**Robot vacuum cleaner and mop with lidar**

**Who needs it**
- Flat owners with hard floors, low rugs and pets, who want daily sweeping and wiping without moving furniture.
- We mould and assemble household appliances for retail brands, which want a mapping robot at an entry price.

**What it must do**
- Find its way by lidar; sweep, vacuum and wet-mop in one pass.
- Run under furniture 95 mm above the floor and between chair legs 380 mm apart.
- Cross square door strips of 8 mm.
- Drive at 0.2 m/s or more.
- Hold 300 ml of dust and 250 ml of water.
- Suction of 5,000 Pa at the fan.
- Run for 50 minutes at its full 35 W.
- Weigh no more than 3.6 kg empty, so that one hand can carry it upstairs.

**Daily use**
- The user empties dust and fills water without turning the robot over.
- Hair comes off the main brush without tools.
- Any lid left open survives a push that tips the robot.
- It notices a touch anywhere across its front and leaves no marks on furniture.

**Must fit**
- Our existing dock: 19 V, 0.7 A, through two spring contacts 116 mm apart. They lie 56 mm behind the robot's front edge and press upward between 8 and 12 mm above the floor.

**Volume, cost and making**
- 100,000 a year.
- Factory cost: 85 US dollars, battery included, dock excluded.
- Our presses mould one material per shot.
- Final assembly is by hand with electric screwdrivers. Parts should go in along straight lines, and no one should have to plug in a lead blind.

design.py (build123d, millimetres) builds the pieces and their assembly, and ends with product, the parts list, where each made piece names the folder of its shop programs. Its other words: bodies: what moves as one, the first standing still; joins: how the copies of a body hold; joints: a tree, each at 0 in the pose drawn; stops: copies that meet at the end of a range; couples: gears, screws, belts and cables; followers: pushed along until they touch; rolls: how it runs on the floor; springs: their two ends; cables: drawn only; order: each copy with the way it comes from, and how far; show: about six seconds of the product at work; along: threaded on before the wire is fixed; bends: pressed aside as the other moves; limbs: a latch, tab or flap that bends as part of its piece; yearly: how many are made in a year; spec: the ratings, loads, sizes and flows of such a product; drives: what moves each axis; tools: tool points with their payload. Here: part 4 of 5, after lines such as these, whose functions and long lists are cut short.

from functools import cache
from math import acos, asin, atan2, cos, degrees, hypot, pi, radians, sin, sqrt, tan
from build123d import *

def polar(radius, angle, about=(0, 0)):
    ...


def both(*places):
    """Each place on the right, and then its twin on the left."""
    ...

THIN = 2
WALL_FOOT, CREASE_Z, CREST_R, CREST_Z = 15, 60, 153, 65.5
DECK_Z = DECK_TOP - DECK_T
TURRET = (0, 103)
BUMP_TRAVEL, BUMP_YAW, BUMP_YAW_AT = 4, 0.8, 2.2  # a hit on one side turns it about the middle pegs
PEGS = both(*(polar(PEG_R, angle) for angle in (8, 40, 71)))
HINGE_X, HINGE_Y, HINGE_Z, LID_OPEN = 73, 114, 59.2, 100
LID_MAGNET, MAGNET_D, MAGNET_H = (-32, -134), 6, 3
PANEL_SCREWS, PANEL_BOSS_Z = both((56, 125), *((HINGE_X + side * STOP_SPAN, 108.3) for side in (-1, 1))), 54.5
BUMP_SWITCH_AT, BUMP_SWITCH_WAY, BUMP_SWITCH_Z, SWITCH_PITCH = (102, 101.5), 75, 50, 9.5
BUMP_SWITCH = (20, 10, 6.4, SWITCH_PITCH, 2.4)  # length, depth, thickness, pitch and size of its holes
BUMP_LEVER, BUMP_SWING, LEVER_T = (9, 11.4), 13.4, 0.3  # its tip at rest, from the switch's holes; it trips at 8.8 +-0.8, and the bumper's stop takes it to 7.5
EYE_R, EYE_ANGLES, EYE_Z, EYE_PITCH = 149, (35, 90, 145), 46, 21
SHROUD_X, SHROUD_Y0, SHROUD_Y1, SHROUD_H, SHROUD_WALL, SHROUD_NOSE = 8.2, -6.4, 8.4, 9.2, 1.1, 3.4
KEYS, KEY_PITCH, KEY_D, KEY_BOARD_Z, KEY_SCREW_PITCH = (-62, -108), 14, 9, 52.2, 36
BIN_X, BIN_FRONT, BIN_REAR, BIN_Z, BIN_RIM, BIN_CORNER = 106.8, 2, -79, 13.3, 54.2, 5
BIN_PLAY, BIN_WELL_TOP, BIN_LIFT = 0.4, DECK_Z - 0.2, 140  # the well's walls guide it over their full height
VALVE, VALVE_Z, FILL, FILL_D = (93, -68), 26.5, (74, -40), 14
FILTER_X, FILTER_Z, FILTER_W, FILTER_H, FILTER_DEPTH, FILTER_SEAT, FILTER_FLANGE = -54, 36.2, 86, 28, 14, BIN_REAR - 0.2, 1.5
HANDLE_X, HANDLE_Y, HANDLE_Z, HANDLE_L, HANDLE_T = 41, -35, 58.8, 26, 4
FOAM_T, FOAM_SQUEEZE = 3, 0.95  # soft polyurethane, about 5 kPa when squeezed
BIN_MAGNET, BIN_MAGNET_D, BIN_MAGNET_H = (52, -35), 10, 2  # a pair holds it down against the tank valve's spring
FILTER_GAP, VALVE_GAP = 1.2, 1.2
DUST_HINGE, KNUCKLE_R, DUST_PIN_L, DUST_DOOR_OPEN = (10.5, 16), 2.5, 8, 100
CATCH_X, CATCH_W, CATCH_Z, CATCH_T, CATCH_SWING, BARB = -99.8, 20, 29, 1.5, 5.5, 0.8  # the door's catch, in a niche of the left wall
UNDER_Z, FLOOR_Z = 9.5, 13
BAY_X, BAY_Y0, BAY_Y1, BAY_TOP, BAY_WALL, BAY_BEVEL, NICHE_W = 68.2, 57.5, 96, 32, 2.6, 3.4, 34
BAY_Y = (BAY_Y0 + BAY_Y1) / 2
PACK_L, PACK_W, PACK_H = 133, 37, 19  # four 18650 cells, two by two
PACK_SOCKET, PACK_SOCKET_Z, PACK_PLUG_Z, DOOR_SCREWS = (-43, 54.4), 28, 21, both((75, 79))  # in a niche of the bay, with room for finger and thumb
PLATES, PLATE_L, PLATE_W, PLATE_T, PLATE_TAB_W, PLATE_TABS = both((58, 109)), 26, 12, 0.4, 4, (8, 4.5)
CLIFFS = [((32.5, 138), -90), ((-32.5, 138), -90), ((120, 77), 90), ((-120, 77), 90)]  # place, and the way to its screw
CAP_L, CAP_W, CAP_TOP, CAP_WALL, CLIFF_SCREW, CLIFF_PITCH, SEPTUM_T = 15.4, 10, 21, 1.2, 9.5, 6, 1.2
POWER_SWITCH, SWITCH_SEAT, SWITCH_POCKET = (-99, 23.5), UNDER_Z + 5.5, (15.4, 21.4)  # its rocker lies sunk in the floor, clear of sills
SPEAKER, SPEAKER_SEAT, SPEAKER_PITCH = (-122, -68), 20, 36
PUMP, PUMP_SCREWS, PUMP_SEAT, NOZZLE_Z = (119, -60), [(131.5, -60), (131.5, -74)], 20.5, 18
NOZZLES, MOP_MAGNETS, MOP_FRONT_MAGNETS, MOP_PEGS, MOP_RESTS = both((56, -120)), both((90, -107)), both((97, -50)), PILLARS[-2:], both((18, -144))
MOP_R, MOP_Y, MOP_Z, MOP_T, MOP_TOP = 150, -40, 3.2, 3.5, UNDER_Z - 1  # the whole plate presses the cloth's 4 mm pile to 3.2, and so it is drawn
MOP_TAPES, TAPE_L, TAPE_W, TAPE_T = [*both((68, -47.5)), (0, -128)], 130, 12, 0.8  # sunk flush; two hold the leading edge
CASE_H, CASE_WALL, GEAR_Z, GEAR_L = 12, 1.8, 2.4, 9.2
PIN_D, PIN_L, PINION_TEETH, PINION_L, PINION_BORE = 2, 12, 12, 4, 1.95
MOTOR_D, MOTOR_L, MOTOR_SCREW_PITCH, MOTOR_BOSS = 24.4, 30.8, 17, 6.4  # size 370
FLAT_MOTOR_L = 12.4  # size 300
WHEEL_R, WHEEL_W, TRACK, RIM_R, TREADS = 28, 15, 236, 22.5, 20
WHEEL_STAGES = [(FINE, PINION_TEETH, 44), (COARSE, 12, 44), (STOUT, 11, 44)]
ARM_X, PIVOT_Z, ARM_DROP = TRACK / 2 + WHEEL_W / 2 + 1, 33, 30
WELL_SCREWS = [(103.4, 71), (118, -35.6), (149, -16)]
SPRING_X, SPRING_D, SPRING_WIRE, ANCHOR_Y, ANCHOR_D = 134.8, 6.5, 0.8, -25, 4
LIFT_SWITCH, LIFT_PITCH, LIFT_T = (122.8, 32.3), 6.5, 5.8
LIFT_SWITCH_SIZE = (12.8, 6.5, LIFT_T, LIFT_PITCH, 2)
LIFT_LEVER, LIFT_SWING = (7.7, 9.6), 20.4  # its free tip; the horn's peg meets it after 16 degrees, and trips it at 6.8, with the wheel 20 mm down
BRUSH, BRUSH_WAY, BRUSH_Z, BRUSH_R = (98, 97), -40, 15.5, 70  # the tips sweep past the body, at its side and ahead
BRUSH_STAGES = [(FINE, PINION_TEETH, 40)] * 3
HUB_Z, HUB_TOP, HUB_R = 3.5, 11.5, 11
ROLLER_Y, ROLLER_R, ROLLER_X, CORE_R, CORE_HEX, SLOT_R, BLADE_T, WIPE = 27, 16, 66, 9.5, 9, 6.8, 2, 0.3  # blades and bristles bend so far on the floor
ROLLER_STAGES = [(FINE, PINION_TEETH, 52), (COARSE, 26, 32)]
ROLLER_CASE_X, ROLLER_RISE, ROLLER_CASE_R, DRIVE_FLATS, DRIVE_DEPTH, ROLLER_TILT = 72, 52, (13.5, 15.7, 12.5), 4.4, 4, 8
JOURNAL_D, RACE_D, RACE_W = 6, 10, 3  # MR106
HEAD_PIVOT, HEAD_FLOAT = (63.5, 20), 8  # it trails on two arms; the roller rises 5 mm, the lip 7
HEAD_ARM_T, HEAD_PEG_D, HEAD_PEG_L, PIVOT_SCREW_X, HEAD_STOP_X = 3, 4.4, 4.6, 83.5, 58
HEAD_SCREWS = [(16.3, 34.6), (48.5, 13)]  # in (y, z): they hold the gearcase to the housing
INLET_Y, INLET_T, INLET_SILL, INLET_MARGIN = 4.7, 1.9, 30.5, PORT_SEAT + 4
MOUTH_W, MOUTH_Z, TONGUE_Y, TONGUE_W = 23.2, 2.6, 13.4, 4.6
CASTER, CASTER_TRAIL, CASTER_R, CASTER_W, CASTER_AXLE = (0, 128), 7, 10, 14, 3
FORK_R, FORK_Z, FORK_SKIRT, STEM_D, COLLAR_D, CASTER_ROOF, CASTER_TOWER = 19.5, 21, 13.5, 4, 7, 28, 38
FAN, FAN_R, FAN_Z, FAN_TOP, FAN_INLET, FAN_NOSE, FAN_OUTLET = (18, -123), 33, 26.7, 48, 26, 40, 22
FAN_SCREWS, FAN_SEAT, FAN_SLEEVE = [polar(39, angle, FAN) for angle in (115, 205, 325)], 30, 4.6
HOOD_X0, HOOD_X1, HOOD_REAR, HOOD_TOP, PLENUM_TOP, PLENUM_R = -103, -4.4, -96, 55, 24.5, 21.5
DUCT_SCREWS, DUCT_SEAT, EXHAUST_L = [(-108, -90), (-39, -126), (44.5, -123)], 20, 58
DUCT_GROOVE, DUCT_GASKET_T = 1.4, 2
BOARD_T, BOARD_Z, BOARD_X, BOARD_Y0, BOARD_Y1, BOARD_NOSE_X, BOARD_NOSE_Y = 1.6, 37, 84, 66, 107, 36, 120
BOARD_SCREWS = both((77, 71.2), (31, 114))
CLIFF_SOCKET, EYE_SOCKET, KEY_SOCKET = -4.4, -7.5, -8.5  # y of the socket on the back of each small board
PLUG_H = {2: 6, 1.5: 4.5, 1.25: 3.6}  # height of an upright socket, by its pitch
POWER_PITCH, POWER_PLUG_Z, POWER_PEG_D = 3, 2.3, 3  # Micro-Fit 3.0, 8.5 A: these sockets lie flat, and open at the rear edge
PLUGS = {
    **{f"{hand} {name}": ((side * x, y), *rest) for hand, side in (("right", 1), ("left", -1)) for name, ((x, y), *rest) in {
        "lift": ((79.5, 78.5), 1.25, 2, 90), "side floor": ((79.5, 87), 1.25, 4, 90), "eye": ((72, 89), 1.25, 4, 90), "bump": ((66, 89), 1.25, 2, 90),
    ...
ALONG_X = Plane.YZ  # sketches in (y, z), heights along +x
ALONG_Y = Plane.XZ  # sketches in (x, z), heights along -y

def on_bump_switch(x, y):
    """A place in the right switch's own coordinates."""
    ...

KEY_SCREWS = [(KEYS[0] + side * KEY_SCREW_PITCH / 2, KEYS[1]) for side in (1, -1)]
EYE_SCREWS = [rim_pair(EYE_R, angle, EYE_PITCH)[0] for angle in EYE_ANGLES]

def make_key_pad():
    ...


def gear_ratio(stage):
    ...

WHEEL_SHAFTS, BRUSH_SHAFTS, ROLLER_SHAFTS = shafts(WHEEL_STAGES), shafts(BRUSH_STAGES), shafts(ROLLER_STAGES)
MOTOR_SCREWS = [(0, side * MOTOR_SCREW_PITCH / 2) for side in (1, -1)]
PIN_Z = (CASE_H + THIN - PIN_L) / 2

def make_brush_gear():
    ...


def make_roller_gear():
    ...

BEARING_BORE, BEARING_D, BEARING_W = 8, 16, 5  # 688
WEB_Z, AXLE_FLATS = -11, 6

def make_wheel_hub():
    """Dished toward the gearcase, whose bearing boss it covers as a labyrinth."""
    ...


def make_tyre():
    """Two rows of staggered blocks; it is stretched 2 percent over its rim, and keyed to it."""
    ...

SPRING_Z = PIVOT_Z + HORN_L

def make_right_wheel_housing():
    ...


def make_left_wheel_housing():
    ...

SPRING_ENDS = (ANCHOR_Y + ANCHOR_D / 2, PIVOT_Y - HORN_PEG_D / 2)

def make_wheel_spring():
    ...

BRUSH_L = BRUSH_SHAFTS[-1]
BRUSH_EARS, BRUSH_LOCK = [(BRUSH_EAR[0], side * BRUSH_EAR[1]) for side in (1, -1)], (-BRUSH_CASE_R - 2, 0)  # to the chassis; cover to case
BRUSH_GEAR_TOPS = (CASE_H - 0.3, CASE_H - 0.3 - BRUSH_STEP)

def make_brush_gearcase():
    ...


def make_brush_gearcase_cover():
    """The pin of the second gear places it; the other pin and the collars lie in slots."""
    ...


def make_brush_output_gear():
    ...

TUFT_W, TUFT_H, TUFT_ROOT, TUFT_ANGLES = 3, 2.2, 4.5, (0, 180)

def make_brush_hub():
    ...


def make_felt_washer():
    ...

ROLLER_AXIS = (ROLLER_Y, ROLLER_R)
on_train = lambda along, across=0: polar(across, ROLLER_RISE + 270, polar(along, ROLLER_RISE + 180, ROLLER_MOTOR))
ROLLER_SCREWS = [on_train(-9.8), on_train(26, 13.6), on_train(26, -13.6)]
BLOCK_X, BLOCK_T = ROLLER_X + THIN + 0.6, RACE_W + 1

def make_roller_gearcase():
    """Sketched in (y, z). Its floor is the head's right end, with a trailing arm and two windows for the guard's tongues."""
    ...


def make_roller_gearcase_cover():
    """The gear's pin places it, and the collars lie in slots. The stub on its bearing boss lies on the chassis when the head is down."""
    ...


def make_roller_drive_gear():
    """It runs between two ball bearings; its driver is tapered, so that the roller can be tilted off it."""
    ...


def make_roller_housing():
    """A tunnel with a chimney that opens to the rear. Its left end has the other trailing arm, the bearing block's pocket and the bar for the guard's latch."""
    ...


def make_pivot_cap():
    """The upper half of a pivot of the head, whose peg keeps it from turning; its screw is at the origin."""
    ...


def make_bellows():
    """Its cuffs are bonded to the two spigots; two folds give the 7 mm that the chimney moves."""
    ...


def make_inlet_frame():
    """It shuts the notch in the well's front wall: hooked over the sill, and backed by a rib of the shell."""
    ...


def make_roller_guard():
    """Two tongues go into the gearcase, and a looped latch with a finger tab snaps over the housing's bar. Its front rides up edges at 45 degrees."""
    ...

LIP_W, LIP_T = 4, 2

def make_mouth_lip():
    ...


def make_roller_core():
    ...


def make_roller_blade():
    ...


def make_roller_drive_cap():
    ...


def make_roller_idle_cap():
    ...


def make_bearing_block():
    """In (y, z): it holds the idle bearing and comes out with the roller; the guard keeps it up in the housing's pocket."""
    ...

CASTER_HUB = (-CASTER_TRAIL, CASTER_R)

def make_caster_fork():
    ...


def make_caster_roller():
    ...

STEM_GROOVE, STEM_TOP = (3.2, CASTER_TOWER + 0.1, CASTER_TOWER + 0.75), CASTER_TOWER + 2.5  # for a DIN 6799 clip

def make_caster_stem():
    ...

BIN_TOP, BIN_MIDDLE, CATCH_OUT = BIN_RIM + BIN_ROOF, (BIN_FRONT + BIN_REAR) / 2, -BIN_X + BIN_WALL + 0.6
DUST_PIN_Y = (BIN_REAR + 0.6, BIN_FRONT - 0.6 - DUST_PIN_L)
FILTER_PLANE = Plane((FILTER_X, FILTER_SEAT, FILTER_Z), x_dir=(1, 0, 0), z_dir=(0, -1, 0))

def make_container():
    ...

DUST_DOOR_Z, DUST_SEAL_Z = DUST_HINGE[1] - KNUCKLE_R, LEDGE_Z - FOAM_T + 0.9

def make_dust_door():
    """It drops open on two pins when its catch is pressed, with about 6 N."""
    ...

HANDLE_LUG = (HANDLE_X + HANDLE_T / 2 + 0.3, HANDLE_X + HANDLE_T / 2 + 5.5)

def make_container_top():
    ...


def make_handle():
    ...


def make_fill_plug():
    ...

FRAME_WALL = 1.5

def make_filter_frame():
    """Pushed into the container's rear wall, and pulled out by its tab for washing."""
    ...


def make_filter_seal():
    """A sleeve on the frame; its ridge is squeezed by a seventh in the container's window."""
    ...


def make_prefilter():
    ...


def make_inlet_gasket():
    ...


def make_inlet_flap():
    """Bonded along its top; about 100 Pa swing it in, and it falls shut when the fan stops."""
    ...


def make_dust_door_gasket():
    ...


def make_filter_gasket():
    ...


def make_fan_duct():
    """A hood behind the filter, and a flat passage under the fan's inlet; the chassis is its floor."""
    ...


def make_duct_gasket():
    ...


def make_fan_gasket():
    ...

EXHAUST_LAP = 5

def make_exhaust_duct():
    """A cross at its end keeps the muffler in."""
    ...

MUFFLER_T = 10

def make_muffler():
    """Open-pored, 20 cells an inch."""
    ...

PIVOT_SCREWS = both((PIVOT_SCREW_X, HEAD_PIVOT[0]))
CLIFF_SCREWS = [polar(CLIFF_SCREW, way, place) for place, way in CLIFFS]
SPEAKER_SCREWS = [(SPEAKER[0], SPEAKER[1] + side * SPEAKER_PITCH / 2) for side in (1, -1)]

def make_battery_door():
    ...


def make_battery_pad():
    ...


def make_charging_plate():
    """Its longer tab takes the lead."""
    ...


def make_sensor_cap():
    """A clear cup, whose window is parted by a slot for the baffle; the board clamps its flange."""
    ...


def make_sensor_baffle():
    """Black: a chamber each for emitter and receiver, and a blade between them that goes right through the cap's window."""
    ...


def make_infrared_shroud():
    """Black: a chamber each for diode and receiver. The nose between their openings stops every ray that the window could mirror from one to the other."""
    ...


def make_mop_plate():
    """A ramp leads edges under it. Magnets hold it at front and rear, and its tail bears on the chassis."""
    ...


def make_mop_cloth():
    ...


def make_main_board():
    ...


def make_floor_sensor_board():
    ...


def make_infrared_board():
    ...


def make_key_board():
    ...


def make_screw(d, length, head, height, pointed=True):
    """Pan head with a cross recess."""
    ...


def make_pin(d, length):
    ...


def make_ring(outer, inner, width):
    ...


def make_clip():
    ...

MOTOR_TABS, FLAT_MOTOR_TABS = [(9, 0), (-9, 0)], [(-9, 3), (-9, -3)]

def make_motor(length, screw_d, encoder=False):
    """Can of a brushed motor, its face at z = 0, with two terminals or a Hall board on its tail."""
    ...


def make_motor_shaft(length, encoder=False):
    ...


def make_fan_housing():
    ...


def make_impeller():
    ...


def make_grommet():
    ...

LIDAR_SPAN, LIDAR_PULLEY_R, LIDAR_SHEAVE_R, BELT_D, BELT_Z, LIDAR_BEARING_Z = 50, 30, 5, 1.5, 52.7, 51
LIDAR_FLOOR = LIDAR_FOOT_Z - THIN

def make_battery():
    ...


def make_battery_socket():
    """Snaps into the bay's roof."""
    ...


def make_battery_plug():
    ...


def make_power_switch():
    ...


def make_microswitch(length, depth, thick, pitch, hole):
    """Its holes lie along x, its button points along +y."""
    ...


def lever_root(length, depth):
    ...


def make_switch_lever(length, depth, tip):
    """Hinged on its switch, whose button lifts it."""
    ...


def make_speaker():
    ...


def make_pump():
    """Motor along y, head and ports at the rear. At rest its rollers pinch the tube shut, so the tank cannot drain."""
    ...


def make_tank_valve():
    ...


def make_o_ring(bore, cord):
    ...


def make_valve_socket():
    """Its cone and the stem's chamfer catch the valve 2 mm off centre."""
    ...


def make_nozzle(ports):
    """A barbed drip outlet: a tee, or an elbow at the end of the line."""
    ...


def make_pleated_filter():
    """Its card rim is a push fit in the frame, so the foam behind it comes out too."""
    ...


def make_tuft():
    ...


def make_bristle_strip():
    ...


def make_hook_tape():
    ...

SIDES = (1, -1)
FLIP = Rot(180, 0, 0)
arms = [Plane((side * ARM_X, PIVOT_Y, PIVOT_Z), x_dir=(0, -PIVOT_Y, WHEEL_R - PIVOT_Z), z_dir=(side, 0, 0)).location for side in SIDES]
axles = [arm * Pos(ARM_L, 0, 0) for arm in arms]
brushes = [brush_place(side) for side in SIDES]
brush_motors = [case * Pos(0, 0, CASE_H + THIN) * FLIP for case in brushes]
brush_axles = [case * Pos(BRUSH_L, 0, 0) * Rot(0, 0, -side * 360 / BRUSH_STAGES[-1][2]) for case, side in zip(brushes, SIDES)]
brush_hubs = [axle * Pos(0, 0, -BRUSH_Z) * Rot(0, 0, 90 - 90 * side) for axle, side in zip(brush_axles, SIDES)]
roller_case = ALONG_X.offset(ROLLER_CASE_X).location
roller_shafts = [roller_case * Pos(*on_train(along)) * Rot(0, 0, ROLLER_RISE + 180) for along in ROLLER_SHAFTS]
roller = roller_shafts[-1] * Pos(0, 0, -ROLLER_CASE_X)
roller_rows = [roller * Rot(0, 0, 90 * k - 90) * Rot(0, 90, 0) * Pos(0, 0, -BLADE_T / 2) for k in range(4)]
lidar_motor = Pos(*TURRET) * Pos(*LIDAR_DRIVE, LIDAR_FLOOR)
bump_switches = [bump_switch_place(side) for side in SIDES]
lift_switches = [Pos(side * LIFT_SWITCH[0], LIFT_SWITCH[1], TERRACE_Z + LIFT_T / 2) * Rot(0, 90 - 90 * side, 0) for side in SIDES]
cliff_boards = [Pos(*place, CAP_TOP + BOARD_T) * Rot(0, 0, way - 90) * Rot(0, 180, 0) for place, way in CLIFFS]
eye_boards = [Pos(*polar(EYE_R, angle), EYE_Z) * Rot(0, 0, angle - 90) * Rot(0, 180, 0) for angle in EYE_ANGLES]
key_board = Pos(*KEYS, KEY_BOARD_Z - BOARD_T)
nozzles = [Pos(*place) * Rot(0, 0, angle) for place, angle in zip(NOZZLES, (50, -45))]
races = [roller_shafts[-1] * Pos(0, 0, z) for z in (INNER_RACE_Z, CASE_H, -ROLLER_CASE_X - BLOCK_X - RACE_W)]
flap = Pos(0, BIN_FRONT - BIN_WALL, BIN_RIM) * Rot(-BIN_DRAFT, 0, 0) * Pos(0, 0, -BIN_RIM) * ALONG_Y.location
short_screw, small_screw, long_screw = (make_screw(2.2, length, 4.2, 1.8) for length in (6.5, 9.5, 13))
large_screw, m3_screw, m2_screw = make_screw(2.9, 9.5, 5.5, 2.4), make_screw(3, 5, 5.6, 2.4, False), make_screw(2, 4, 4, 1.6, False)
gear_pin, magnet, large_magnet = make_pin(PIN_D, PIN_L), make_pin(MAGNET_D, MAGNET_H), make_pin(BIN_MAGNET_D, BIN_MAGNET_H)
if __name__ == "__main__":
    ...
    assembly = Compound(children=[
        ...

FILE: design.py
        *[axle * Pos(0, 0, -BEARING_W) * make_ring(10.6, BEARING_BORE, BEARING_W) for axle in axles],  # Wheel inner ring
        *[axle * Pos(0, 0, -BEARING_W) * make_ring(BEARING_D, 11, BEARING_W) for axle in axles],  # Wheel outer ring
        *[axle * make_wheel_hub() for axle in axles],  # Wheel hub
        *[axle * Pos(0, 0, -1 - WHEEL_W / 2) * make_tyre() for axle in axles],  # Tyre
        *[axle * Pos(0, 0, WEB_Z - THIN) * FLIP * large_screw for axle in axles],  # Hub screw
        Pos() * make_right_wheel_housing(),  # Right wheel housing-1
        Pos() * make_left_wheel_housing(),  # Left wheel housing-1
        *[Pos(x, y, PIVOT_Z + THIN) * large_screw for x, y in both(*WELL_SCREWS)],  # Housing screw
        *[Pos(side * SPRING_X, SPRING_ENDS[0], SPRING_Z) * Rot(-90, 0, 0) * make_wheel_spring() for side in SIDES],  # Wheel spring
        *[place * make_microswitch(*LIFT_SWITCH_SIZE) for place in lift_switches],  # Lift switch
        *[place * make_switch_lever(*LIFT_SWITCH_SIZE[:2], LIFT_LEVER) for place in lift_switches],  # Lift switch lever
        Pos(*CASTER) * make_caster_fork(),  # Caster fork-1
        Pos(*CASTER) * make_caster_stem(),  # Caster stem-1
        Pos(*CASTER, STEM_GROOVE[1] + 0.02) * make_clip(),  # Caster clip-1
        Pos(*CASTER) * ALONG_X.location * Pos(*CASTER_HUB) * make_caster_roller(),  # Caster roller-1
        Pos(*CASTER) * ALONG_X.location * Pos(*CASTER_HUB, -10) * make_pin(CASTER_AXLE, 20),  # Caster axle-1
        *[case * make_brush_gearcase() for case in brushes],  # Brush gearcase
        *[case * make_brush_gearcase_cover() for case in brushes],  # Brush gearcase cover
        *[case * Pos(x, y, CASE_H + THIN) * small_screw for case in brushes for x, y in BRUSH_EARS],  # Brush case screw
        *[case * Pos(*BRUSH_LOCK, CASE_H + THIN) * small_screw for case in brushes],  # Brush cover screw
        *[place * make_motor(FLAT_MOTOR_L, 2) for place in brush_motors],  # Brush motor
        *[place * make_motor_shaft(FLAT_MOTOR_L) for place in brush_motors],  # Brush motor shaft
        *[place * Pos(x, y, THIN) * m2_screw for place in brush_motors for x, y in MOTOR_SCREWS],  # Brush motor screw
        *[case * Pos(x, 0, PIN_Z) * gear_pin for case in brushes for x in BRUSH_SHAFTS[1:-1]],  # Brush gear pin
        *[case * Pos(x, 0, top) * FLIP * make_brush_gear() for case in brushes for x, top in zip(BRUSH_SHAFTS[1:], BRUSH_GEAR_TOPS)],  # Brush gear
        *[axle * make_brush_output_gear() for axle in brush_axles],  # Brush output gear
        *[hub * Pos(0, 0, HUB_TOP) * make_felt_washer() for hub in brush_hubs],  # Felt washer
        *[hub * make_brush_hub() for hub in brush_hubs],  # Brush hub
        *[hub * Rot(0, 0, angle) * make_tuft() for hub in brush_hubs for angle in TUFT_ANGLES],  # Bristle tuft
        *[hub * Pos(0, 0, HUB_Z + 1.5) * FLIP * small_screw for hub in brush_hubs],  # Brush screw
        Pos() * make_roller_housing(),  # Roller housing-1
        *[roller_case * Pos(y, z, HEAD_ARM_T) * small_screw for y, z in HEAD_SCREWS],  # Head screw
        roller_case * make_roller_gearcase(),  # Roller gearcase-1
        roller_case * make_roller_gearcase_cover(),  # Roller gearcase cover-1
        *[roller_case * Pos(y, z, CASE_H + THIN) * small_screw for y, z in ROLLER_SCREWS],  # Roller case screw
        *[Pos(x, y, HEAD_PIVOT[1]) * Rot(0, 0, 0 if x > 0 else 180) * make_pivot_cap() for x, y in PIVOT_SCREWS],  # Pivot cap
        *[Pos(x, y, HEAD_PIVOT[1] + 4) * small_screw for x, y in PIVOT_SCREWS],  # Pivot screw
        roller_shafts[0] * make_motor(MOTOR_L, 3),  # Roller motor-1
        roller_shafts[0] * make_motor_shaft(MOTOR_L),  # Roller motor shaft-1
        roller_shafts[1] * Pos(0, 0, PIN_Z) * gear_pin,  # Roller gear pin-1
        roller_shafts[1] * Pos(0, 0, GEAR_Z) * make_roller_gear(),  # Roller gear-1
        roller_shafts[2] * make_roller_drive_gear(),  # Roller drive gear-1
        roller * make_roller_core(),  # Roller core-1
        *[row * make_roller_blade() for row in roller_rows[::2]],  # Roller blade
        *[row * make_bristle_strip() for row in roller_rows[1::2]],  # Bristle strip
        roller * Pos(0, 0, ROLLER_X) * make_roller_drive_cap(),  # Roller drive cap-1
        roller * Pos(0, 0, -ROLLER_X) * FLIP * make_roller_idle_cap(),  # Roller idle cap-1
        *[place * make_ring(7.6, JOURNAL_D, RACE_W) for place in races],  # Roller inner ring
        *[place * make_ring(RACE_D, 8, RACE_W) for place in races],  # Roller outer ring
        ALONG_X.offset(-BLOCK_X - BLOCK_T).location * make_bearing_block(),  # Bearing block-1
        Pos() * make_roller_guard(),  # Roller guard-1
        Pos(0, ROLLER_Y - MOUTH_W / 2 - LIP_W / 2 - 0.4, MOUTH_Z - LIP_T) * make_mouth_lip(),  # Mouth lip-1
        Pos() * make_bellows(),  # Bellows-1
        Pos() * make_inlet_frame(),  # Inlet frame-1
        ALONG_Y.offset(-INLET_Y).location * make_inlet_gasket(),  # Inlet gasket-1
        Pos() * make_container(),  # Container-1
        Pos() * make_container_top(),  # Container top-1
        flap * make_inlet_flap(),  # Inlet flap-1
        Pos() * make_dust_door(),  # Dust door-1
        Pos(0, 0, DUST_SEAL_Z) * make_dust_door_gasket(),  # Dust door gasket-1
        *[Pos(DUST_HINGE[0], y, DUST_HINGE[1]) * Rot(-90, 0, 0) * make_pin(PIN_D, DUST_PIN_L) for y in DUST_PIN_Y],  # Dust door pin
        Pos(0, HANDLE_Y, HANDLE_Z) * make_handle(),  # Handle-1
        *[Pos(side * HANDLE_LUG[1], HANDLE_Y, HANDLE_Z) * Rot(0, 90 * side, 0) * small_screw for side in SIDES],  # Handle screw
        Pos(*FILL, BIN_TOP) * make_fill_plug(),  # Fill plug-1
        Pos(*VALVE, VALVE_Z) * make_tank_valve(),  # Tank valve-1
        Pos(*VALVE, VALVE_Z - VALVE_GAP / 2) * make_o_ring(8, 1.5),  # Valve seal-1
        *[Pos(*BIN_MAGNET, z) * large_magnet for z in (BIN_Z, FLOOR_Z - BIN_MAGNET_H)],  # Container magnet
        FILTER_PLANE.location * make_filter_frame(),  # Filter frame-1
        FILTER_PLANE.location * make_filter_seal(),  # Filter seal-1
        FILTER_PLANE.offset(FRAME_WALL - FILTER_DEPTH).location * make_prefilter(),  # Foam prefilter-1
        FILTER_PLANE.offset(FRAME_WALL - FILTER_DEPTH + FOAM_T).location * make_pleated_filter(),  # Pleated filter-1
        FILTER_PLANE.offset(FILTER_FLANGE - FOAM_SQUEEZE).location * make_filter_gasket(),  # Filter gasket-1
        Pos() * make_fan_duct(),  # Fan duct-1
        Pos(0, 0, FLOOR_Z - DUCT_GROOVE) * make_duct_gasket(),  # Duct gasket-1
        *[Pos(x, y, DUCT_SEAT + THIN) * small_screw for x, y in DUCT_SCREWS],  # Duct screw
        Pos(*FAN, PLENUM_TOP) * make_fan_gasket(),  # Fan gasket-1
        Pos(*FAN) * make_fan_housing(),  # Fan housing-1
        Pos(*FAN) * make_impeller(),  # Fan impeller-1
        *[Pos(x, y, FAN_SEAT) * make_grommet() for x, y in FAN_SCREWS],  # Fan grommet
        *[Pos(x, y, FAN_SEAT) * make_ring(4, 3.1, FAN_SLEEVE) for x, y in FAN_SCREWS],  # Fan sleeve
        *[Pos(x, y, FAN_SEAT + FAN_SLEEVE) * make_screw(2.9, 13, 5.5, 2.4) for x, y in FAN_SCREWS],  # Fan screw
        Pos(*FAN) * ALONG_X.offset(FAN_NOSE - EXHAUST_LAP).location * make_exhaust_duct(),  # Exhaust duct-1
        Pos(*FAN) * ALONG_X.offset(FAN_NOSE - EXHAUST_LAP + EXHAUST_L - THIN - MUFFLER_T).location * make_muffler(),  # Foam muffler-1
        Pos(*VALVE) * make_valve_socket(),  # Valve socket-1
        Pos(*PUMP, PUMP_SEAT) * make_pump(),  # Water pump-1
        *[Pos(x, y, PUMP_SEAT + THIN) * short_screw for x, y in PUMP_SCREWS],  # Pump screw
        nozzles[0] * make_nozzle(2),  # Outlet tee-1
        nozzles[1] * make_nozzle(1),  # Outlet elbow-1
        Pos() * make_mop_plate(),  # Mop plate-1
        *[Pos(x, y, z) * magnet for z in (UNDER_Z, UNDER_Z - MAGNET_H) for x, y in MOP_MAGNETS],  # Mop magnet
        *[Pos(x, y, z) * large_magnet for z in (UNDER_Z, UNDER_Z - BIN_MAGNET_H) for x, y in MOP_FRONT_MAGNETS],  # Mop front magnet
        *[Pos(x, y, MOP_Z) * make_hook_tape() for x, y in MOP_TAPES],  # Hook tape
        Pos() * make_mop_cloth(),  # Mop cloth-1
        Pos(0, BAY_Y, BAY_TOP - PACK_H) * make_battery(),  # Battery-1
        *[Plane((side * PACK_L / 2, BAY_Y, BAY_TOP - PACK_H / 2), x_dir=(0, 1, 0), z_dir=(side, 0, 0)).location * make_battery_pad() for side in SIDES],  # Battery pad
        Pos(*PACK_SOCKET) * make_battery_socket(),  # Battery socket-1
        Pos(*PACK_SOCKET) * make_battery_plug(),  # Battery plug-1
        Pos() * make_battery_door(),  # Battery door-1
        *[Pos(x, y, UNDER_Z) * FLIP * short_screw for x, y in DOOR_SCREWS],  # Door screw
        *[Pos(x, y, UNDER_Z - PLATE_T) * Rot(0, 0, 0 if x > 0 else 180) * make_charging_plate() for x, y in PLATES],  # Charging plate
        Pos(*POWER_SWITCH, SWITCH_SEAT) * Rot(0, 0, 90) * FLIP * make_power_switch(),  # Power switch-1
        Pos(*SPEAKER, SPEAKER_SEAT) * make_speaker(),  # Speaker-1
        *[Pos(x, y, SPEAKER_SEAT + THIN) * short_screw for x, y in SPEAKER_SCREWS],  # Speaker screw
        Pos(0, 0, BOARD_Z) * make_main_board(),  # Main board-1
        *[Pos(x, y, BOARD_Z + BOARD_T) * short_screw for x, y in BOARD_SCREWS],  # Board screw
        *[Pos(*place) * make_sensor_cap() for place, _ in CLIFFS],  # Sensor cap
        *[Pos(*place) * make_sensor_baffle() for place, _ in CLIFFS],  # Sensor baffle
        *[place * make_floor_sensor_board() for place in cliff_boards],  # Floor sensor board
        *[Pos(x, y, CAP_TOP + BOARD_T) * short_screw for x, y in CLIFF_SCREWS],  # Floor sensor screw
        *[place * make_infrared_board() for place in eye_boards],  # Infrared board
        *[place * Pos(0, 0, BOARD_T) * make_infrared_shroud() for place in eye_boards],  # Infrared shroud
        *[Pos(x, y, EYE_Z - BOARD_T - SHROUD_WALL) * FLIP * small_screw for x, y in EYE_SCREWS],  # Infrared board screw
        key_board * make_key_board(),  # Key board-1
        *[Pos(x, y, KEY_BOARD_Z - BOARD_T) * FLIP * short_screw for x, y in KEY_SCREWS],  # Key board screw
        Pos(*KEYS, DECK_Z) * make_key_pad(),  # Key pad-1
    ])


# ---------------------------------------------------------------- Product

UP, DOWN, RIGHT, LEFT, AHEAD, BACK = [0, 0, 1], [0, 0, -1], [1, 0, 0], [-1, 0, 0], [0, 1, 0], [0, -1, 0]
HANDS = ((1, "right", 1), (2, "left", -1))  # copy number, name, side
WHITE, BLACK, GREY, NATURAL = "#f1f1f5 plastic", "#18181a plastic", "#55585e plastic", "#efeadb plastic"


def copies(name, first, last=None):
    return [f"{name}-{k}" for k in (range(first, last + 1) if last else range(1, first + 1))]


def share(name, each, k):
    """The copies that belong to the k-th of two like modules."""
    return copies(name, each * (k - 1) + 1, each * k)


def spot(place, x=0, y=0, z=0):
    return [round(v, 3) for v in (place * Pos(x, y, z)).position]


def made(material, finish, *names, **more):
    return {name: {"folder": name.lower().replace(" ", "_"), "material": material, "finish": finish, **more} for name in names}


def bought(what, *names, **more):
    return {name: {"bought": what, **more} for name in names}


def motor(what, can, rotor, grams, screw, pitch):
    threads = [{"male": False, "d": screw, "pitch": pitch, "from": [x, y, 0], "to": [x, y, -3.5]} for x, y in MOTOR_SCREWS]
    return {**bought(what, can, material="steel", finish="zinc steel", grams=grams, threads=threads), **bought(what, rotor, material="steel", finish="steel")}


def hinge(name, on, moves, at, axis, **more):
    return {"name": name, "type": "hinge", "on": on, "moves": moves, "at": list(at), "axis": axis, **more}


def train(joints, gears, stages):
    """Couples of a spur train, listed from the motor to the output; each shaft follows the next."""
    return [{"follows": joints[k], "drive": joints[k + 1], "ratio": -gear_ratio(stage), "between": [gears[k], gears[k + 1]]} for k, stage in enumerate(stages)]


def put(names, way=None, travel=60, **more):
    return {"put": [names] if isinstance(names, str) else names, **({"from": way, "travel": travel} if way else {}), **more}


def group(name, *steps):
    return {"group": name, "steps": list(steps)}

bodies = {
    "frame": ["Chassis-1"],
    "lid": ["Lid-1", *copies("Hinge arm", 2), "Lid magnet-1"],
    "bumper": ["Bumper-1", "Window-1", "Rubbing strip-1", "Bumper strip-1", *copies("Bumper screw", 6)],
    "lidar head": ["Lidar head-1", "Lidar outer ring-1"],
    "lidar rotor": ["Lidar motor shaft-1", "Lidar pulley-1"],
    "caster": ["Caster fork-1", "Caster stem-1", "Caster clip-1", "Caster axle-1"],
    "caster roller": ["Caster roller-1"],
    "head": ["Roller housing-1", "Roller gearcase-1", "Roller gearcase cover-1", "Roller motor-1", "Roller gear pin-1", "Bearing block-1", "Roller guard-1", "Mouth lip-1",
             *copies("Head screw", 2), *copies("Roller case screw", 3), *copies("Motor screw", 5, 6), *copies("Roller outer ring", 3)],
    "roller": ["Roller drive gear-1", "Roller core-1", *copies("Roller blade", 2), *copies("Bristle strip", 2), "Roller drive cap-1", "Roller idle cap-1", *copies("Roller inner ring", 3)],
    "roller gear": ["Roller gear-1"],
    "roller rotor": ["Roller motor shaft-1", "Motor pinion-3"],
    "fan": ["Fan impeller-1"],
    "container": ["Container-1", "Container top-1", *copies("Handle screw", 2), "Fill plug-1", "Tank valve-1", "Valve seal-1", "Container magnet-1", "Inlet flap-1",
                  "Filter frame-1", "Filter seal-1", "Foam prefilter-1", "Pleated filter-1"],
    "handle": ["Handle-1"],
    "dust door": ["Dust door-1", "Dust door gasket-1", *copies("Dust door pin", 2)],
}
joints = [
    hinge("lid", "frame", "lid", (0, HINGE_Y, HINGE_Z), LEFT, range=[0, LID_OPEN], holds_by="hand"),  # magnets keep it shut, and open it rests past centre
    {"name": "bumper", "type": "turn-slide", "on": "frame", "moves": "bumper", "at": [0, PEGS[2][1], WALL_FOOT], "axis": BACK, "about": UP,
     "range": {"slide": [0, BUMP_TRAVEL], "turn": [-BUMP_YAW, BUMP_YAW]}, "after": {"bumper.slide": BUMP_YAW_AT}},
    hinge("lidar", "frame", "lidar head", (*TURRET, BELT_Z), UP),
    hinge("lidar rotor", "frame", "lidar rotor", spot(lidar_motor), UP),
    hinge("caster swivel", "frame", "caster", (*CASTER, CASTER_ROOF), UP),
    hinge("caster roller", "caster", "caster roller", (0, CASTER[1] - CASTER_TRAIL, CASTER_R), RIGHT),
    hinge("head", "frame", "head", (0, *HEAD_PIVOT), LEFT, range=[0, HEAD_FLOAT], holds_by="load"),  # its weight keeps it down, and the floor lifts it
    *(hinge(name, "head", name, spot(place, z=CASE_H / 2), RIGHT) for name, place in zip(("roller rotor", "roller gear", "roller"), roller_shafts)),
    hinge("fan", "frame", "fan", (*FAN, FAN_TOP), DOWN),
    # The container's weight and a pair of magnets hold it down, and a hand lifts it out
    {"name": "container", "type": "slide", "on": "frame", "moves": "container", "at": [0, HANDLE_Y, BIN_Z], "axis": UP, "range": [0, BIN_LIFT], "comes_out": True, "holds_by": "hand", "after": {"lid": LID_OPEN}},
    hinge("handle", "container", "handle", (0, HANDLE_Y, HANDLE_Z), RIGHT, range=[0, 180], holds_by="hand", after={"lid": LID_OPEN}),
    hinge("dust door", "container", "dust door", (DUST_HINGE[0], BIN_MIDDLE, DUST_HINGE[1]), BACK, range=[0, DUST_DOOR_OPEN], holds_by=["Dust door-1", "Container-1"],
          after={"lid": LID_OPEN, "container": BIN_LIFT, "door catch": CATCH_SWING}),
]
stops = [
    {"joint": "lid", "at": 0, "between": ["Lid-1", "Upper shell-1"]}, {"joint": "lid", "at": LID_OPEN, "between": ["Hinge arm-1", "Front panel-1"]},
    *({"joint": "bumper.slide", "at": at, "between": ["Bumper strip-1", "Chassis-1"]} for at in (0, BUMP_TRAVEL)),
    {"joint": "container", "at": 0, "between": ["Container-1", "Chassis-1"]},
    *({"joint": "handle", "at": at, "between": ["Handle-1", "Container top-1"]} for at in (0, 180)),
    {"joint": "dust door", "at": 0, "between": ["Dust door gasket-1", "Container-1"]}, {"joint": "dust door", "at": DUST_DOOR_OPEN, "between": ["Dust door-1", "Container-1"]},
    {"joint": "head", "at": 0, "between": ["Roller housing-1", "Chassis-1"]}, {"joint": "head", "at": HEAD_FLOAT, "between": ["Roller housing-1", "Upper shell-1"]},
]
couples = [
    {"follows": "lidar rotor", "drive": "lidar", "between": ["Lidar pulley-1", "Lidar head-1"], "belt": "Lidar belt-1"},
    *train(("roller rotor", "roller gear", "roller"), ("Motor pinion-3", "Roller gear-1", "Roller drive gear-1"), ROLLER_STAGES),
]
drives = [
    {"joint": "lidar", "by": ["Lidar motor-1", "Lidar motor shaft-1"], "rated": 0.003, "peak": 0.01, "speed": 1800},
    {"joint": "roller", "by": ["Roller motor-1", "Roller motor shaft-1"], "rated": 0.03, "peak": 0.12, "speed": 8400},
    {"joint": "fan", "by": ["Fan housing-1", "Fan impeller-1"], "rated": 0.009, "peak": 0.012, "speed": 120000},
]
springs, followers = [], []
joins = [
    *([arm, "Lid-1", "weld"] for arm in copies("Hinge arm", 2)), ["Lid magnet-1", "Lid-1", "glue"], ["Lid magnet-2", "Upper shell-1", "glue"],
    ["Turret disc-1", "Turret guard-1", "glue"], ["Window-1", "Bumper-1", "glue"], ["Rubbing strip-1", "Bumper-1", "glue"], ["Key pad-1", "Upper shell-1", "press"],
    ["Lidar inner ring-1", "Lidar base-1", "press"], ["Lidar outer ring-1", "Lidar head-1", "press"], ["Lidar pulley-1", "Lidar motor shaft-1", "press"],
    ["Caster stem-1", "Caster fork-1", "press"], ["Caster axle-1", "Caster fork-1", "press"],
    ["Motor pinion-3", "Roller motor shaft-1", "press"], ["Roller drive cap-1", "Roller core-1", "press"], ["Roller idle cap-1", "Roller core-1", "press"],
    *([row, "Roller core-1", "glue"] for row in copies("Roller blade", 2) + copies("Bristle strip", 2)), ["Mouth lip-1", "Roller guard-1", "glue"], ["Roller guard-1", "Roller housing-1", "snap"],
    ["Roller outer ring-1", "Roller gearcase-1", "glue"], ["Roller outer ring-2", "Roller gearcase cover-1", "glue"], ["Roller outer ring-3", "Bearing block-1", "press"],
    *([f"Roller inner ring-{k}", "Roller drive gear-1", "press"] for k in (1, 2)), ["Roller inner ring-3", "Roller idle cap-1", "press"],
    ["Inlet flap-1", "Container-1", "glue"], ["Dust door gasket-1", "Dust door-1", "glue"], *([pin, "Dust door-1", "glue"] for pin in copies("Dust door pin", 2)),
    ["Bellows-1", "Inlet frame-1", "glue"], ["Inlet gasket-1", "Inlet frame-1", "glue"], ["Filter gasket-1", "Fan duct-1", "glue"], ["Fan gasket-1", "Fan duct-1", "glue"],
    ["Duct gasket-1", "Chassis-1", "glue"], ["Exhaust duct-1", "Fan housing-1", "glue"], ["Foam muffler-1", "Exhaust duct-1", "press"],
    ["Container top-1", "Container-1", "weld"], ["Fill plug-1", "Container top-1", "press"],
    ["Tank valve-1", "Container-1", "snap"], ["Filter seal-1", "Filter frame-1", "press"], ["Filter seal-1", "Container-1", "press"], ["Pleated filter-1", "Filter frame-1", "press"],
    ["Container magnet-1", "Container-1", "glue"], ["Container magnet-2", "Chassis-1", "glue"],
    ["Battery socket-1", "Chassis-1", "snap"], *([cushion, "Battery-1", "glue"] for cushion in copies("Battery pad", 2)),
    *([fitting, "Chassis-1", "glue"] for fitting in ("Valve socket-1", "Outlet tee-1", "Outlet elbow-1", *copies("Charging plate", 2))), ["Power switch-1", "Chassis-1", "snap"],
    *(join for name in ("Mop magnet", "Mop front magnet") for k in (1, 2)
      for join in ([f"{name}-{k}", "Chassis-1", "glue"], [f"{name}-{k + 2}", "Mop plate-1", "glue"], [f"{name}-{k + 2}", f"{name}-{k}", "magnet"])),
    *([tape, other, "glue"] for tape in copies("Hook tape", len(MOP_TAPES)) for other in ("Mop plate-1", "Mop cloth-1")),  # the cloth clings to the hooks
]
modules = []

for (k, hand, side), arm, axle, case in zip(HANDS, arms, axles, brushes):
    cover, housing = f"{hand.title()} gearcase cover-1", f"{hand.title()} wheel housing-1"
    out, inward = [side, 0, 0], [-side, 0, 0]
    wheel_train = (f"{hand} wheel rotor", f"{hand} first gear", f"{hand} second gear", f"{hand} wheel")
    wheel_gears = (f"Motor pinion-{k}", f"Wheel first gear-{k}", f"Wheel second gear-{k}", f"Wheel output gear-{k}")
    brush_train = (f"{hand} brush rotor", f"{hand} brush first gear", f"{hand} brush second gear", f"{hand} brush")
    brush_gears = (f"Motor pinion-{k + 3}", *share("Brush gear", 2, k), f"Brush output gear-{k}")
    bodies.update({name: [gear] for name, gear in zip(wheel_train + brush_train, wheel_gears + brush_gears)})
    bodies[f"{hand} arm"] = [f"Wheel gearcase-{k}", cover, f"Wheel motor-{k}", f"Wheel outer ring-{k}", *share("Arm screw", 4, k), *share("Motor screw", 2, k), *share("Wheel gear pin", 2, k)]
    bodies[wheel_train[0]] += [f"Wheel motor shaft-{k}"]
    bodies[wheel_train[-1]] += [f"Wheel inner ring-{k}", f"Wheel hub-{k}", f"Tyre-{k}", f"Hub screw-{k}"]
    bodies[brush_train[0]] += [f"Brush motor shaft-{k}"]
    bodies[brush_train[-1]] += [f"Felt washer-{k}", f"Brush hub-{k}", f"Brush screw-{k}", *share("Bristle tuft", len(TUFT_ANGLES), k)]
    joints += [hinge(f"{hand} arm", "frame", f"{hand} arm", spot(arm), RIGHT, range=[0, ARM_DROP], lifted=True),
               *(hinge(name, f"{hand} arm", name, spot(arm, x, z=CASE_H / 2), RIGHT) for name, x in zip(wheel_train, WHEEL_SHAFTS)),
               *(hinge(name, "frame", name, spot(case, x, z=CASE_H / 2), [0, 0, side]) for name, x in zip(brush_train, BRUSH_SHAFTS))]
    for name, place, size, swing, pusher in (("Bump", bump_switches[k - 1], BUMP_SWITCH, BUMP_SWING, "Bumper-1"), ("Lift", lift_switches[k - 1], LIFT_SWITCH_SIZE, LIFT_SWING, cover)):
        lever = f"{hand} {name.lower()} lever"
        bodies[lever] = [f"{name} switch lever-{k}"]
        joints += [hinge(lever, "frame", lever, spot(place, *lever_root(*size[:2])), [0, 0, -side], range=[0, swing])]
        followers += [{"joint": lever, "between": [f"{name} switch lever-{k}", pusher], "toward": -1}]
    stops += [{"joint": f"{hand} arm", "at": at, "between": [cover, housing]} for at in (0, ARM_DROP)]
    couples += train(wheel_train, wheel_gears, WHEEL_STAGES) + train(brush_train, brush_gears, BRUSH_STAGES)
    drives += [{"joint": f"{hand} wheel", "by": [f"Wheel motor-{k}", f"Wheel motor shaft-{k}"], "rated": 0.15, "peak": 0.7, "speed": 510},
               {"joint": f"{hand} brush", "by": [f"Brush motor-{k}", f"Brush motor shaft-{k}"], "rated": 0.022, "peak": 0.08, "speed": 960}]
    springs += [{"copy": f"Wheel spring-{k}", "from": ["frame", [side * SPRING_X, SPRING_ENDS[0], SPRING_Z]], "to": [f"{hand} arm", [side * SPRING_X, SPRING_ENDS[1], SPRING_Z]]}]
    joins += [[wheel_gears[0], f"Wheel motor shaft-{k}", "press"], [brush_gears[0], f"Brush motor shaft-{k}", "press"], [f"Wheel outer ring-{k}", f"Wheel gearcase-{k}", "glue"],
              [f"Tyre-{k}", f"Wheel hub-{k}", "press"], [f"Lift switch-{k}", housing, "press"], *([tuft, f"Brush hub-{k}", "glue"] for tuft in share("Bristle tuft", len(TUFT_ANGLES), k))]
    modules += [
        group(f"{hand} wheel", put(f"Wheel hub-{k}"), put(f"Tyre-{k}", inward)),
        group(f"{hand} arm", put(f"Wheel gearcase-{k}"), put([f"Wheel outer ring-{k}", f"Wheel inner ring-{k}"], inward), put([f"Wheel motor-{k}", f"Wheel motor shaft-{k}"], inward),
              put(share("Motor screw", 2, k), out), put(wheel_gears[0], out), put(share("Wheel gear pin", 2, k), out), put(wheel_gears[1], out), put(wheel_gears[3], out), put(wheel_gears[2], out),
              put(cover, out), put(share("Arm screw", 4, k), out), put(f"@{hand} wheel", inward), put(f"Hub screw-{k}", inward)),
        group(f"{hand} brush motor", put(f"Brush gearcase cover-{k}"), put([f"Brush motor-{k}", f"Brush motor shaft-{k}"], UP), put(share("Brush motor screw", 2, k), DOWN), put(brush_gears[0], DOWN)),
        group(f"{hand} brush drive", put(f"Brush gearcase-{k}"), put(share("Brush gear pin", 2, k), UP), *(put(gear, UP) for gear in brush_gears[:0:-1]), put(f"@{hand} brush motor", UP),
              put(f"Brush cover screw-{k}", UP)),
        group(f"{hand} brush", put(f"Brush hub-{k}"), put(share("Bristle tuft", len(TUFT_ANGLES), k), DOWN)),
    ]

order = [
    *modules,
    group("caster", put("Caster fork-1"), put("Caster stem-1", UP), put("Caster roller-1", DOWN), put("Caster axle-1", RIGHT)),
    group("idle bearing", put("Bearing block-1"), put(["Roller outer ring-3", "Roller inner ring-3"], RIGHT)),
    group("roller", put("Roller core-1"), put(copies("Roller blade", 2) + copies("Bristle strip", 2), RIGHT, 140), put("Roller drive cap-1", RIGHT), put("Roller idle cap-1", LEFT),
          put("@idle bearing", LEFT)),
    group("roller cover", put("Roller gearcase cover-1"), put(["Roller outer ring-2", "Roller inner ring-2"], LEFT)),
    group("roller drive", put("Roller gearcase-1"), put(["Roller outer ring-1", "Roller inner ring-1"], RIGHT), put(["Roller motor-1", "Roller motor shaft-1"], LEFT),
          put(copies("Motor screw", 5, 6), RIGHT), put("Motor pinion-3", RIGHT), put("Roller gear pin-1", RIGHT), put("Roller gear-1", RIGHT), put("Roller drive gear-1", RIGHT),
          put("@roller cover", RIGHT), put(copies("Roller case screw", 3), RIGHT)),
    group("inlet", put("Inlet frame-1"), put("Inlet gasket-1", BACK), put("Bellows-1", AHEAD)),
    group("cleaning head", put("Roller housing-1"), put("@roller drive", RIGHT), put(copies("Head screw", 2), RIGHT), put("@inlet", BACK)),
    group("guard", put("Roller guard-1"), put("Mouth lip-1", DOWN)),
    group("duct", put("Fan duct-1"), put("Filter gasket-1", AHEAD), put("Fan gasket-1", UP)),
    group("exhaust", put("Exhaust duct-1"), put("Foam muffler-1", LEFT, 70)),
    group("fan", put(["Fan housing-1", "Fan impeller-1"]), put(copies("Fan grommet", 3), UP), put(copies("Fan sleeve", 3), UP), put("@exhaust", RIGHT)),
    group("battery", put("Battery-1"), put("Battery pad-1", RIGHT), put("Battery pad-2", LEFT)),
    group("filter", put("Filter frame-1"), put("Filter seal-1", AHEAD), put("Foam prefilter-1", BACK), put("Pleated filter-1", BACK)),
    group("dust door", put("Dust door-1"), put("Dust door gasket-1", UP)),
    group("container", put("Container-1"), put("Valve seal-1", DOWN), put("Tank valve-1", DOWN), put("Container magnet-1", DOWN), put("Inlet flap-1", path=[[0, -4, 0], [0, 0, 40]]),
          put("Container top-1", UP), put("Handle-1", UP), put("Handle screw-1", RIGHT, 70), put("Handle screw-2", LEFT, 70), put("Fill plug-1", UP), put("@filter", BACK),
          put("@dust door", DOWN), put("Dust door pin-1", BACK), put("Dust door pin-2", AHEAD)),
    group("lidar head", put("Lidar head-1"), put(["Lidar outer ring-1", "Lidar inner ring-1"], DOWN)),
    group("lidar", put("Lidar base-1"), put("@lidar head", UP), put(["Lidar motor-1", "Lidar motor shaft-1"], DOWN), put(copies("Lidar motor screw", 2), UP),
          put("Lidar pulley-1", UP), put("Lidar belt-1", in_place="wound")),  # the belt is stretched over its pulleys
    group("turret", put("Turret guard-1"), put("Turret disc-1", UP)),
    group("lid", put("Lid-1"), put(copies("Hinge arm", 2), DOWN), put("Lid magnet-1", DOWN)),
    group("top", put("Upper shell-1"), put("@turret", DOWN, 80), put(copies("Turret screw", 4), UP), put("@lidar", DOWN, 80), put(copies("Lidar screw", 4), DOWN),
          put("Lid magnet-2", UP), put("@lid", path=[[0, 0, 5], [0, -3, 0], [0, 0, 60]]), put("Front panel-1", UP), put(copies("Panel screw", len(PANEL_SCREWS)), DOWN),
          *(put([f"Bump switch-{k}", f"Bump switch lever-{k}"], DOWN) for k in (1, 2)), put(copies("Switch screw", 4), DOWN),
          put(copies("Infrared board", 3), DOWN), put(copies("Infrared shroud", 3), DOWN), put(copies("Infrared board screw", 3), DOWN),
          put("Key pad-1", DOWN), put("Key board-1", DOWN), put(copies("Key board screw", 2), DOWN)),
    group("bumper", put("Bumper-1"), put("Window-1", AHEAD, 160), put("Rubbing strip-1", AHEAD, 160)),
    group("mop", put("Mop plate-1"), put(copies("Mop magnet", 3, 4) + copies("Mop front magnet", 3, 4), UP), put(copies("Hook tape", len(MOP_TAPES)), DOWN), put("Mop cloth-1", DOWN)),
    put("Chassis-1"),
    put(copies("Charging plate", 2), DOWN), put("Power switch-1", DOWN), put(["Valve socket-1", "Outlet tee-1", "Outlet elbow-1"], UP), put(copies("Mop magnet", 2) + copies("Mop front magnet", 2), DOWN),
    put("Container magnet-2", UP), put("Duct gasket-1", UP), put("Battery socket-1", DOWN),
    put(copies("Sensor cap", 4), UP), put(copies("Sensor baffle", 4), UP), put(copies("Floor sensor board", 4), UP), put(copies("Floor sensor screw", 4), UP),
    put("@caster", DOWN), put("Caster clip-1", LEFT, 10), put("Bumper spring-1", UP), put("Leaf screw-1", UP),
    put("@cleaning head", UP), *(put(f"Pivot cap-{k}", path=[[0, 0, 3], [14 * side, 0, 0], [0, 0, 60]]) for k, _, side in HANDS), put(copies("Pivot screw", 2), UP),
    put("@right arm", UP), put("@left arm", UP), put(["Right wheel housing-1", "Left wheel housing-1"], UP), put(copies("Housing screw", 6), UP),
    put(copies("Wheel spring", 2), UP), *(put([f"Lift switch-{k}", f"Lift switch lever-{k}"], UP) for k in (1, 2)),
    put("@right brush drive", UP), put("@left brush drive", UP), put(copies("Brush case screw", 4), UP),
    put(["Water pump-1", "Speaker-1"], UP), put(copies("Pump screw", 2) + copies("Speaker screw", 2), UP),
    put("@duct", UP), put(copies("Duct screw", 3), UP), put("@fan", UP), put(copies("Fan screw", 3), UP),
    put("Main board-1", UP), put(copies("Board screw", 4), UP), put("@container", UP),
    put("@top", UP, 80), put(copies("Shell screw", 8), DOWN),
    put("@bumper", AHEAD, 170), put("Bumper strip-1", DOWN), put(copies("Bumper screw", 6), DOWN),
    put("Battery plug-1", DOWN), put("@battery", DOWN), put("Battery door-1", DOWN), put(copies("Door screw", 2), DOWN),  # the pack lies beside its bay while it is plugged in
    # Roller and guard go in, and come out, from below and without tools
    put("@roller", path=[[-6, 0, -6 * tan(radians(ROLLER_TILT))], [0, 0, -40]], turn={"at": [ROLLER_X + THIN, *ROLLER_AXIS], "axis": BACK, "angle": ROLLER_TILT}),
    put("@guard", path=[[-3.2, 0, -0.3], [0, 0, -30]], turn={"at": [ROLLER_CASE_X + 1, ROLLER_Y, UNDER_Z - THIN], "axis": BACK, "angle": 6}),
    put(copies("Felt washer", 2), DOWN), put("@right brush", DOWN), put("@left brush", DOWN), put(copies("Brush screw", 2), DOWN), put("@mop", DOWN),
]


def lead(d, finish, *corners, end_on="frame", start_on="frame"):
    """A cable through the corners, each rounded to three and a half diameters."""
    points = [Vector(*corner) for corner in corners]
    ways = [(b - a).normalized() for a, b in zip(points, points[1:])]
    through = [(points[0], ways[0])]
    for point, before, after in zip(points[1:], ways, ways[1:]):
        back = 3.5 * d * tan(radians(before.get_angle(after)) / 2)
        through += [(point - before * back, before), (point + after * back, after)]
    through.append((points[-1], ways[-1]))
    on = [start_on] * (len(through) - 1) + [end_on]
    return {"d": d, "finish": finish, "through": [[body, [round(v, 2) for v in point], [round(v, 3) for v in way]] for body, (point, way) in zip(on, through)]}


def wired(name, d, finishes, level, *corners, forks=None, end_on="frame", empty=0):
    """The cores of a lead, side by side: from a plug of the main board, up to a level if it stands upright, through the corners, and each on
    to its own terminal where the lead forks. Places are given for the right side. A keyed plug's first (-1) or last (1) pole is empty."""
    place, pitch, _, turn = PLUGS[name]
    x, y = polar(-empty * pitch / 2, turn, place)
    side = 1 if x > 0 else -1
    placed = lambda points: [Vector(side * point[0], point[1], point[2] if len(point) > 2 else level) for point in points]
    start = [Vector(x, BOARD_Y0, level)] if pitch == POWER_PITCH else [Vector(x, y, BOARD_Z + BOARD_T + PLUG_H[pitch]), Vector(x, y, level)]
    path = [*start, *placed(corners)]
    across = Vector(side * cos(radians(turn)), sin(radians(turn)), 0)
    ways, shifts = [(b - a).normalized() for a, b in zip(path, path[1:])], [across]
    for before, after in zip(ways, ways[1:]):
        mitre = (before + after).normalized()
        shifts.append(across - before * (across.dot(mitre) / before.dot(mitre)))
        across -= mitre * 2 * across.dot(mitre)
    cores = [[point + shift * d * (k - (len(finishes) - 1) / 2) for point, shift in zip(path, [*shifts, across])] for k in range(len(finishes))]
    return [lead(d, finish, *map(tuple, core + placed(forks[k] if forks else [])), end_on=end_on) for k, (finish, core) in enumerate(zip(finishes, cores))]


# Rails: the pack gives 14.4 V (16.8 V full) through 8.5 A plugs, a 5 A fuse and the power switch: 3 A at most in use, 7.4 A if all stalled at once.
# A step-down converter, fed by pack or dock, makes 5 V, 1.2 A for audio and, through a switch, the lidar; a regulator makes 3.3 V, 0.6 A for
# the motor controller, the Linux module that maps and is the radio, gyro and sensors.
# The dock gives 19 V, 0.7 A to a charger chip, which holds 0.6 A and then 16.8 V by itself, so a flat pack revives; the controller can only stop it.
# Wheel motors: a DRV8871 bridge each, limited to 1.2 A; six cores carry motor and encoder. Shorting the bridge is the only brake.
# Roller (2 A at stall) and side brushes (0.4 A): a low-side FET, a shunt and a diode each, on two cores. Pump and lidar motor: FET and diode.
# Side brushes and pump each have a resettable fuse. Fan: its own driver, on four cores (14.4 V at 1.7 A, speed in, pulses out). Lidar: 5 V and a serial line.
# Each supply has a plug of its own: sensors 4 poles, lidar 5 and dock 3 at 1.25 pitch; brushes and pump 2 poles and the lidar motor 3 at 1.5 pitch.
# Floor sensors, infrared boards and keys: four cores each to the controller. Bump and lift switches, speaker: two cores.
# Every lead to the top is 130 mm long or more and lies in a loop, so it is plugged in with the shell held 100 mm up.
# There is no stop button: the power switch cuts all drives, and the controller stops them on a lift, a cliff or a jam.
RED, DARK, YELLOW, BLUE, CLEAR = "red plastic", "black plastic", "yellow plastic", "blue plastic", "white rubber"
PAIR, TURNED_PAIR, SIGNAL_PAIR, FOUR = (RED, DARK), (DARK, RED), (YELLOW, DARK), (RED, YELLOW, BLUE, DARK)
RIM_WAY = [(98, 80), (112, 72), (135, 69), (143, 51), (143, -29)]  # over the wheel housing, to the rear
SENSOR_PLUG_Z = CAP_TOP + BOARD_T + PLUG_H[1.25]
EYE_PLUG, EYE_PLUG_Z = polar(EYE_R + EYE_SOCKET, EYE_ANGLES[0]), EYE_Z + PLUG_H[1.25]
BUMP_LUG_Z, BRUSH_LUG_Z = BUMP_SWITCH_Z - BUMP_SWITCH[2] / 2, BRUSH_Z + CASE_H + THIN + FLAT_MOTOR_L + 2
BUMP_LUGS = [[(*on_bump_switch(x, y), BUMP_LUG_Z) for y in (-11, -5.3)] for x in (-0.4 * BUMP_SWITCH[0], 0)]
BRUSH_LUGS = [[lug, (*lug, BRUSH_LUG_Z)] for lug in (polar(y, BRUSH_WAY + 90, polar(x - BRUSH_L, BRUSH_WAY, BRUSH)) for x, y in FLAT_MOTOR_TABS)]
ROLLER_LUGS = [[(ROLLER_CASE_X - MOTOR_L - back, *on_train(*tab)) for back in (7.5, 2)] for tab in MOTOR_TABS]
LOOP_Z, POWER_Z, LIDAR_LUG_Z = LIDAR_FLOOR - 1.8, BOARD_Z + BOARD_T + POWER_PLUG_Z, LIDAR_FLOOR - FLAT_MOTOR_L - 1.2
LIDAR_LUGS = [[(reach, TURRET[1] - LIDAR_SPAN + y, z) for reach, z in ((17, LOOP_Z), (17, LIDAR_LUG_Z), (0.3 - x, LIDAR_LUG_Z))] for x, y in FLAT_MOTOR_TABS]
DOCK_TAB = (PLATES[0][0] - (PLATE_L - PLATE_T) / 2, PLATES[0][1])
KEY_PLUG = (-KEYS[0], KEYS[1] + KEY_SOCKET)
cables = []
for _, hand, side in HANDS:
    cables += [
        *wired(f"{hand} wheel", 1, PAIR + FOUR, 54.5, (82, 70.5), (91.6, 68), (91.6, 58.6), (91.6, 58.6, 37.9), end_on=f"{hand} arm"),
        *wired(f"{hand} lift", 0.8, SIGNAL_PAIR, 53.4, (104.5, 81.5), (104.5, 23.5),
               forks=[[(x, 23.5 - 0.8 * k), (x, LIFT_SWITCH[1] - 4.3)] for k, x in enumerate((LIFT_SWITCH[0] - 5.1, LIFT_SWITCH[0]))]),
        *wired(f"{hand} bump", 0.8, SIGNAL_PAIR, LOOP_Z, (12, 87), (12, 95), (76, 95), (84, 90), forks=BUMP_LUGS),
        *wired(f"{hand} brush", 1, TURNED_PAIR, 48.5, (PLUGS["right brush"][0][0], 116), forks=BRUSH_LUGS[::-1]),
        *wired(f"{hand} side floor", 0.8, FOUR, 50, (90.5, 84), (90.5, 84, 34), (104, 79, 34), (120, 77 + CLIFF_SOCKET, 34), (120, 77 + CLIFF_SOCKET, SENSOR_PLUG_Z)),
        *wired(f"{hand} front floor", 0.8, FOUR, 48, (52.5, 126), (44, 135, 39), (32.5, 138 - CLIFF_SOCKET, 36), (32.5, 138 - CLIFF_SOCKET, SENSOR_PLUG_Z)),
        *wired(f"{hand} eye", 0.8, FOUR, 48.3, (101, 89), (101, 32), (101, 32, 55), (101, 76, 55), (*EYE_PLUG, 55), (*EYE_PLUG, EYE_PLUG_Z)),
        *wired(f"{hand} dock", 1.3, [RED if side > 0 else DARK], 47, DOCK_TAB, (*DOCK_TAB, UNDER_Z - PLATE_T + PLATE_TABS[0]), empty=1),
    ]
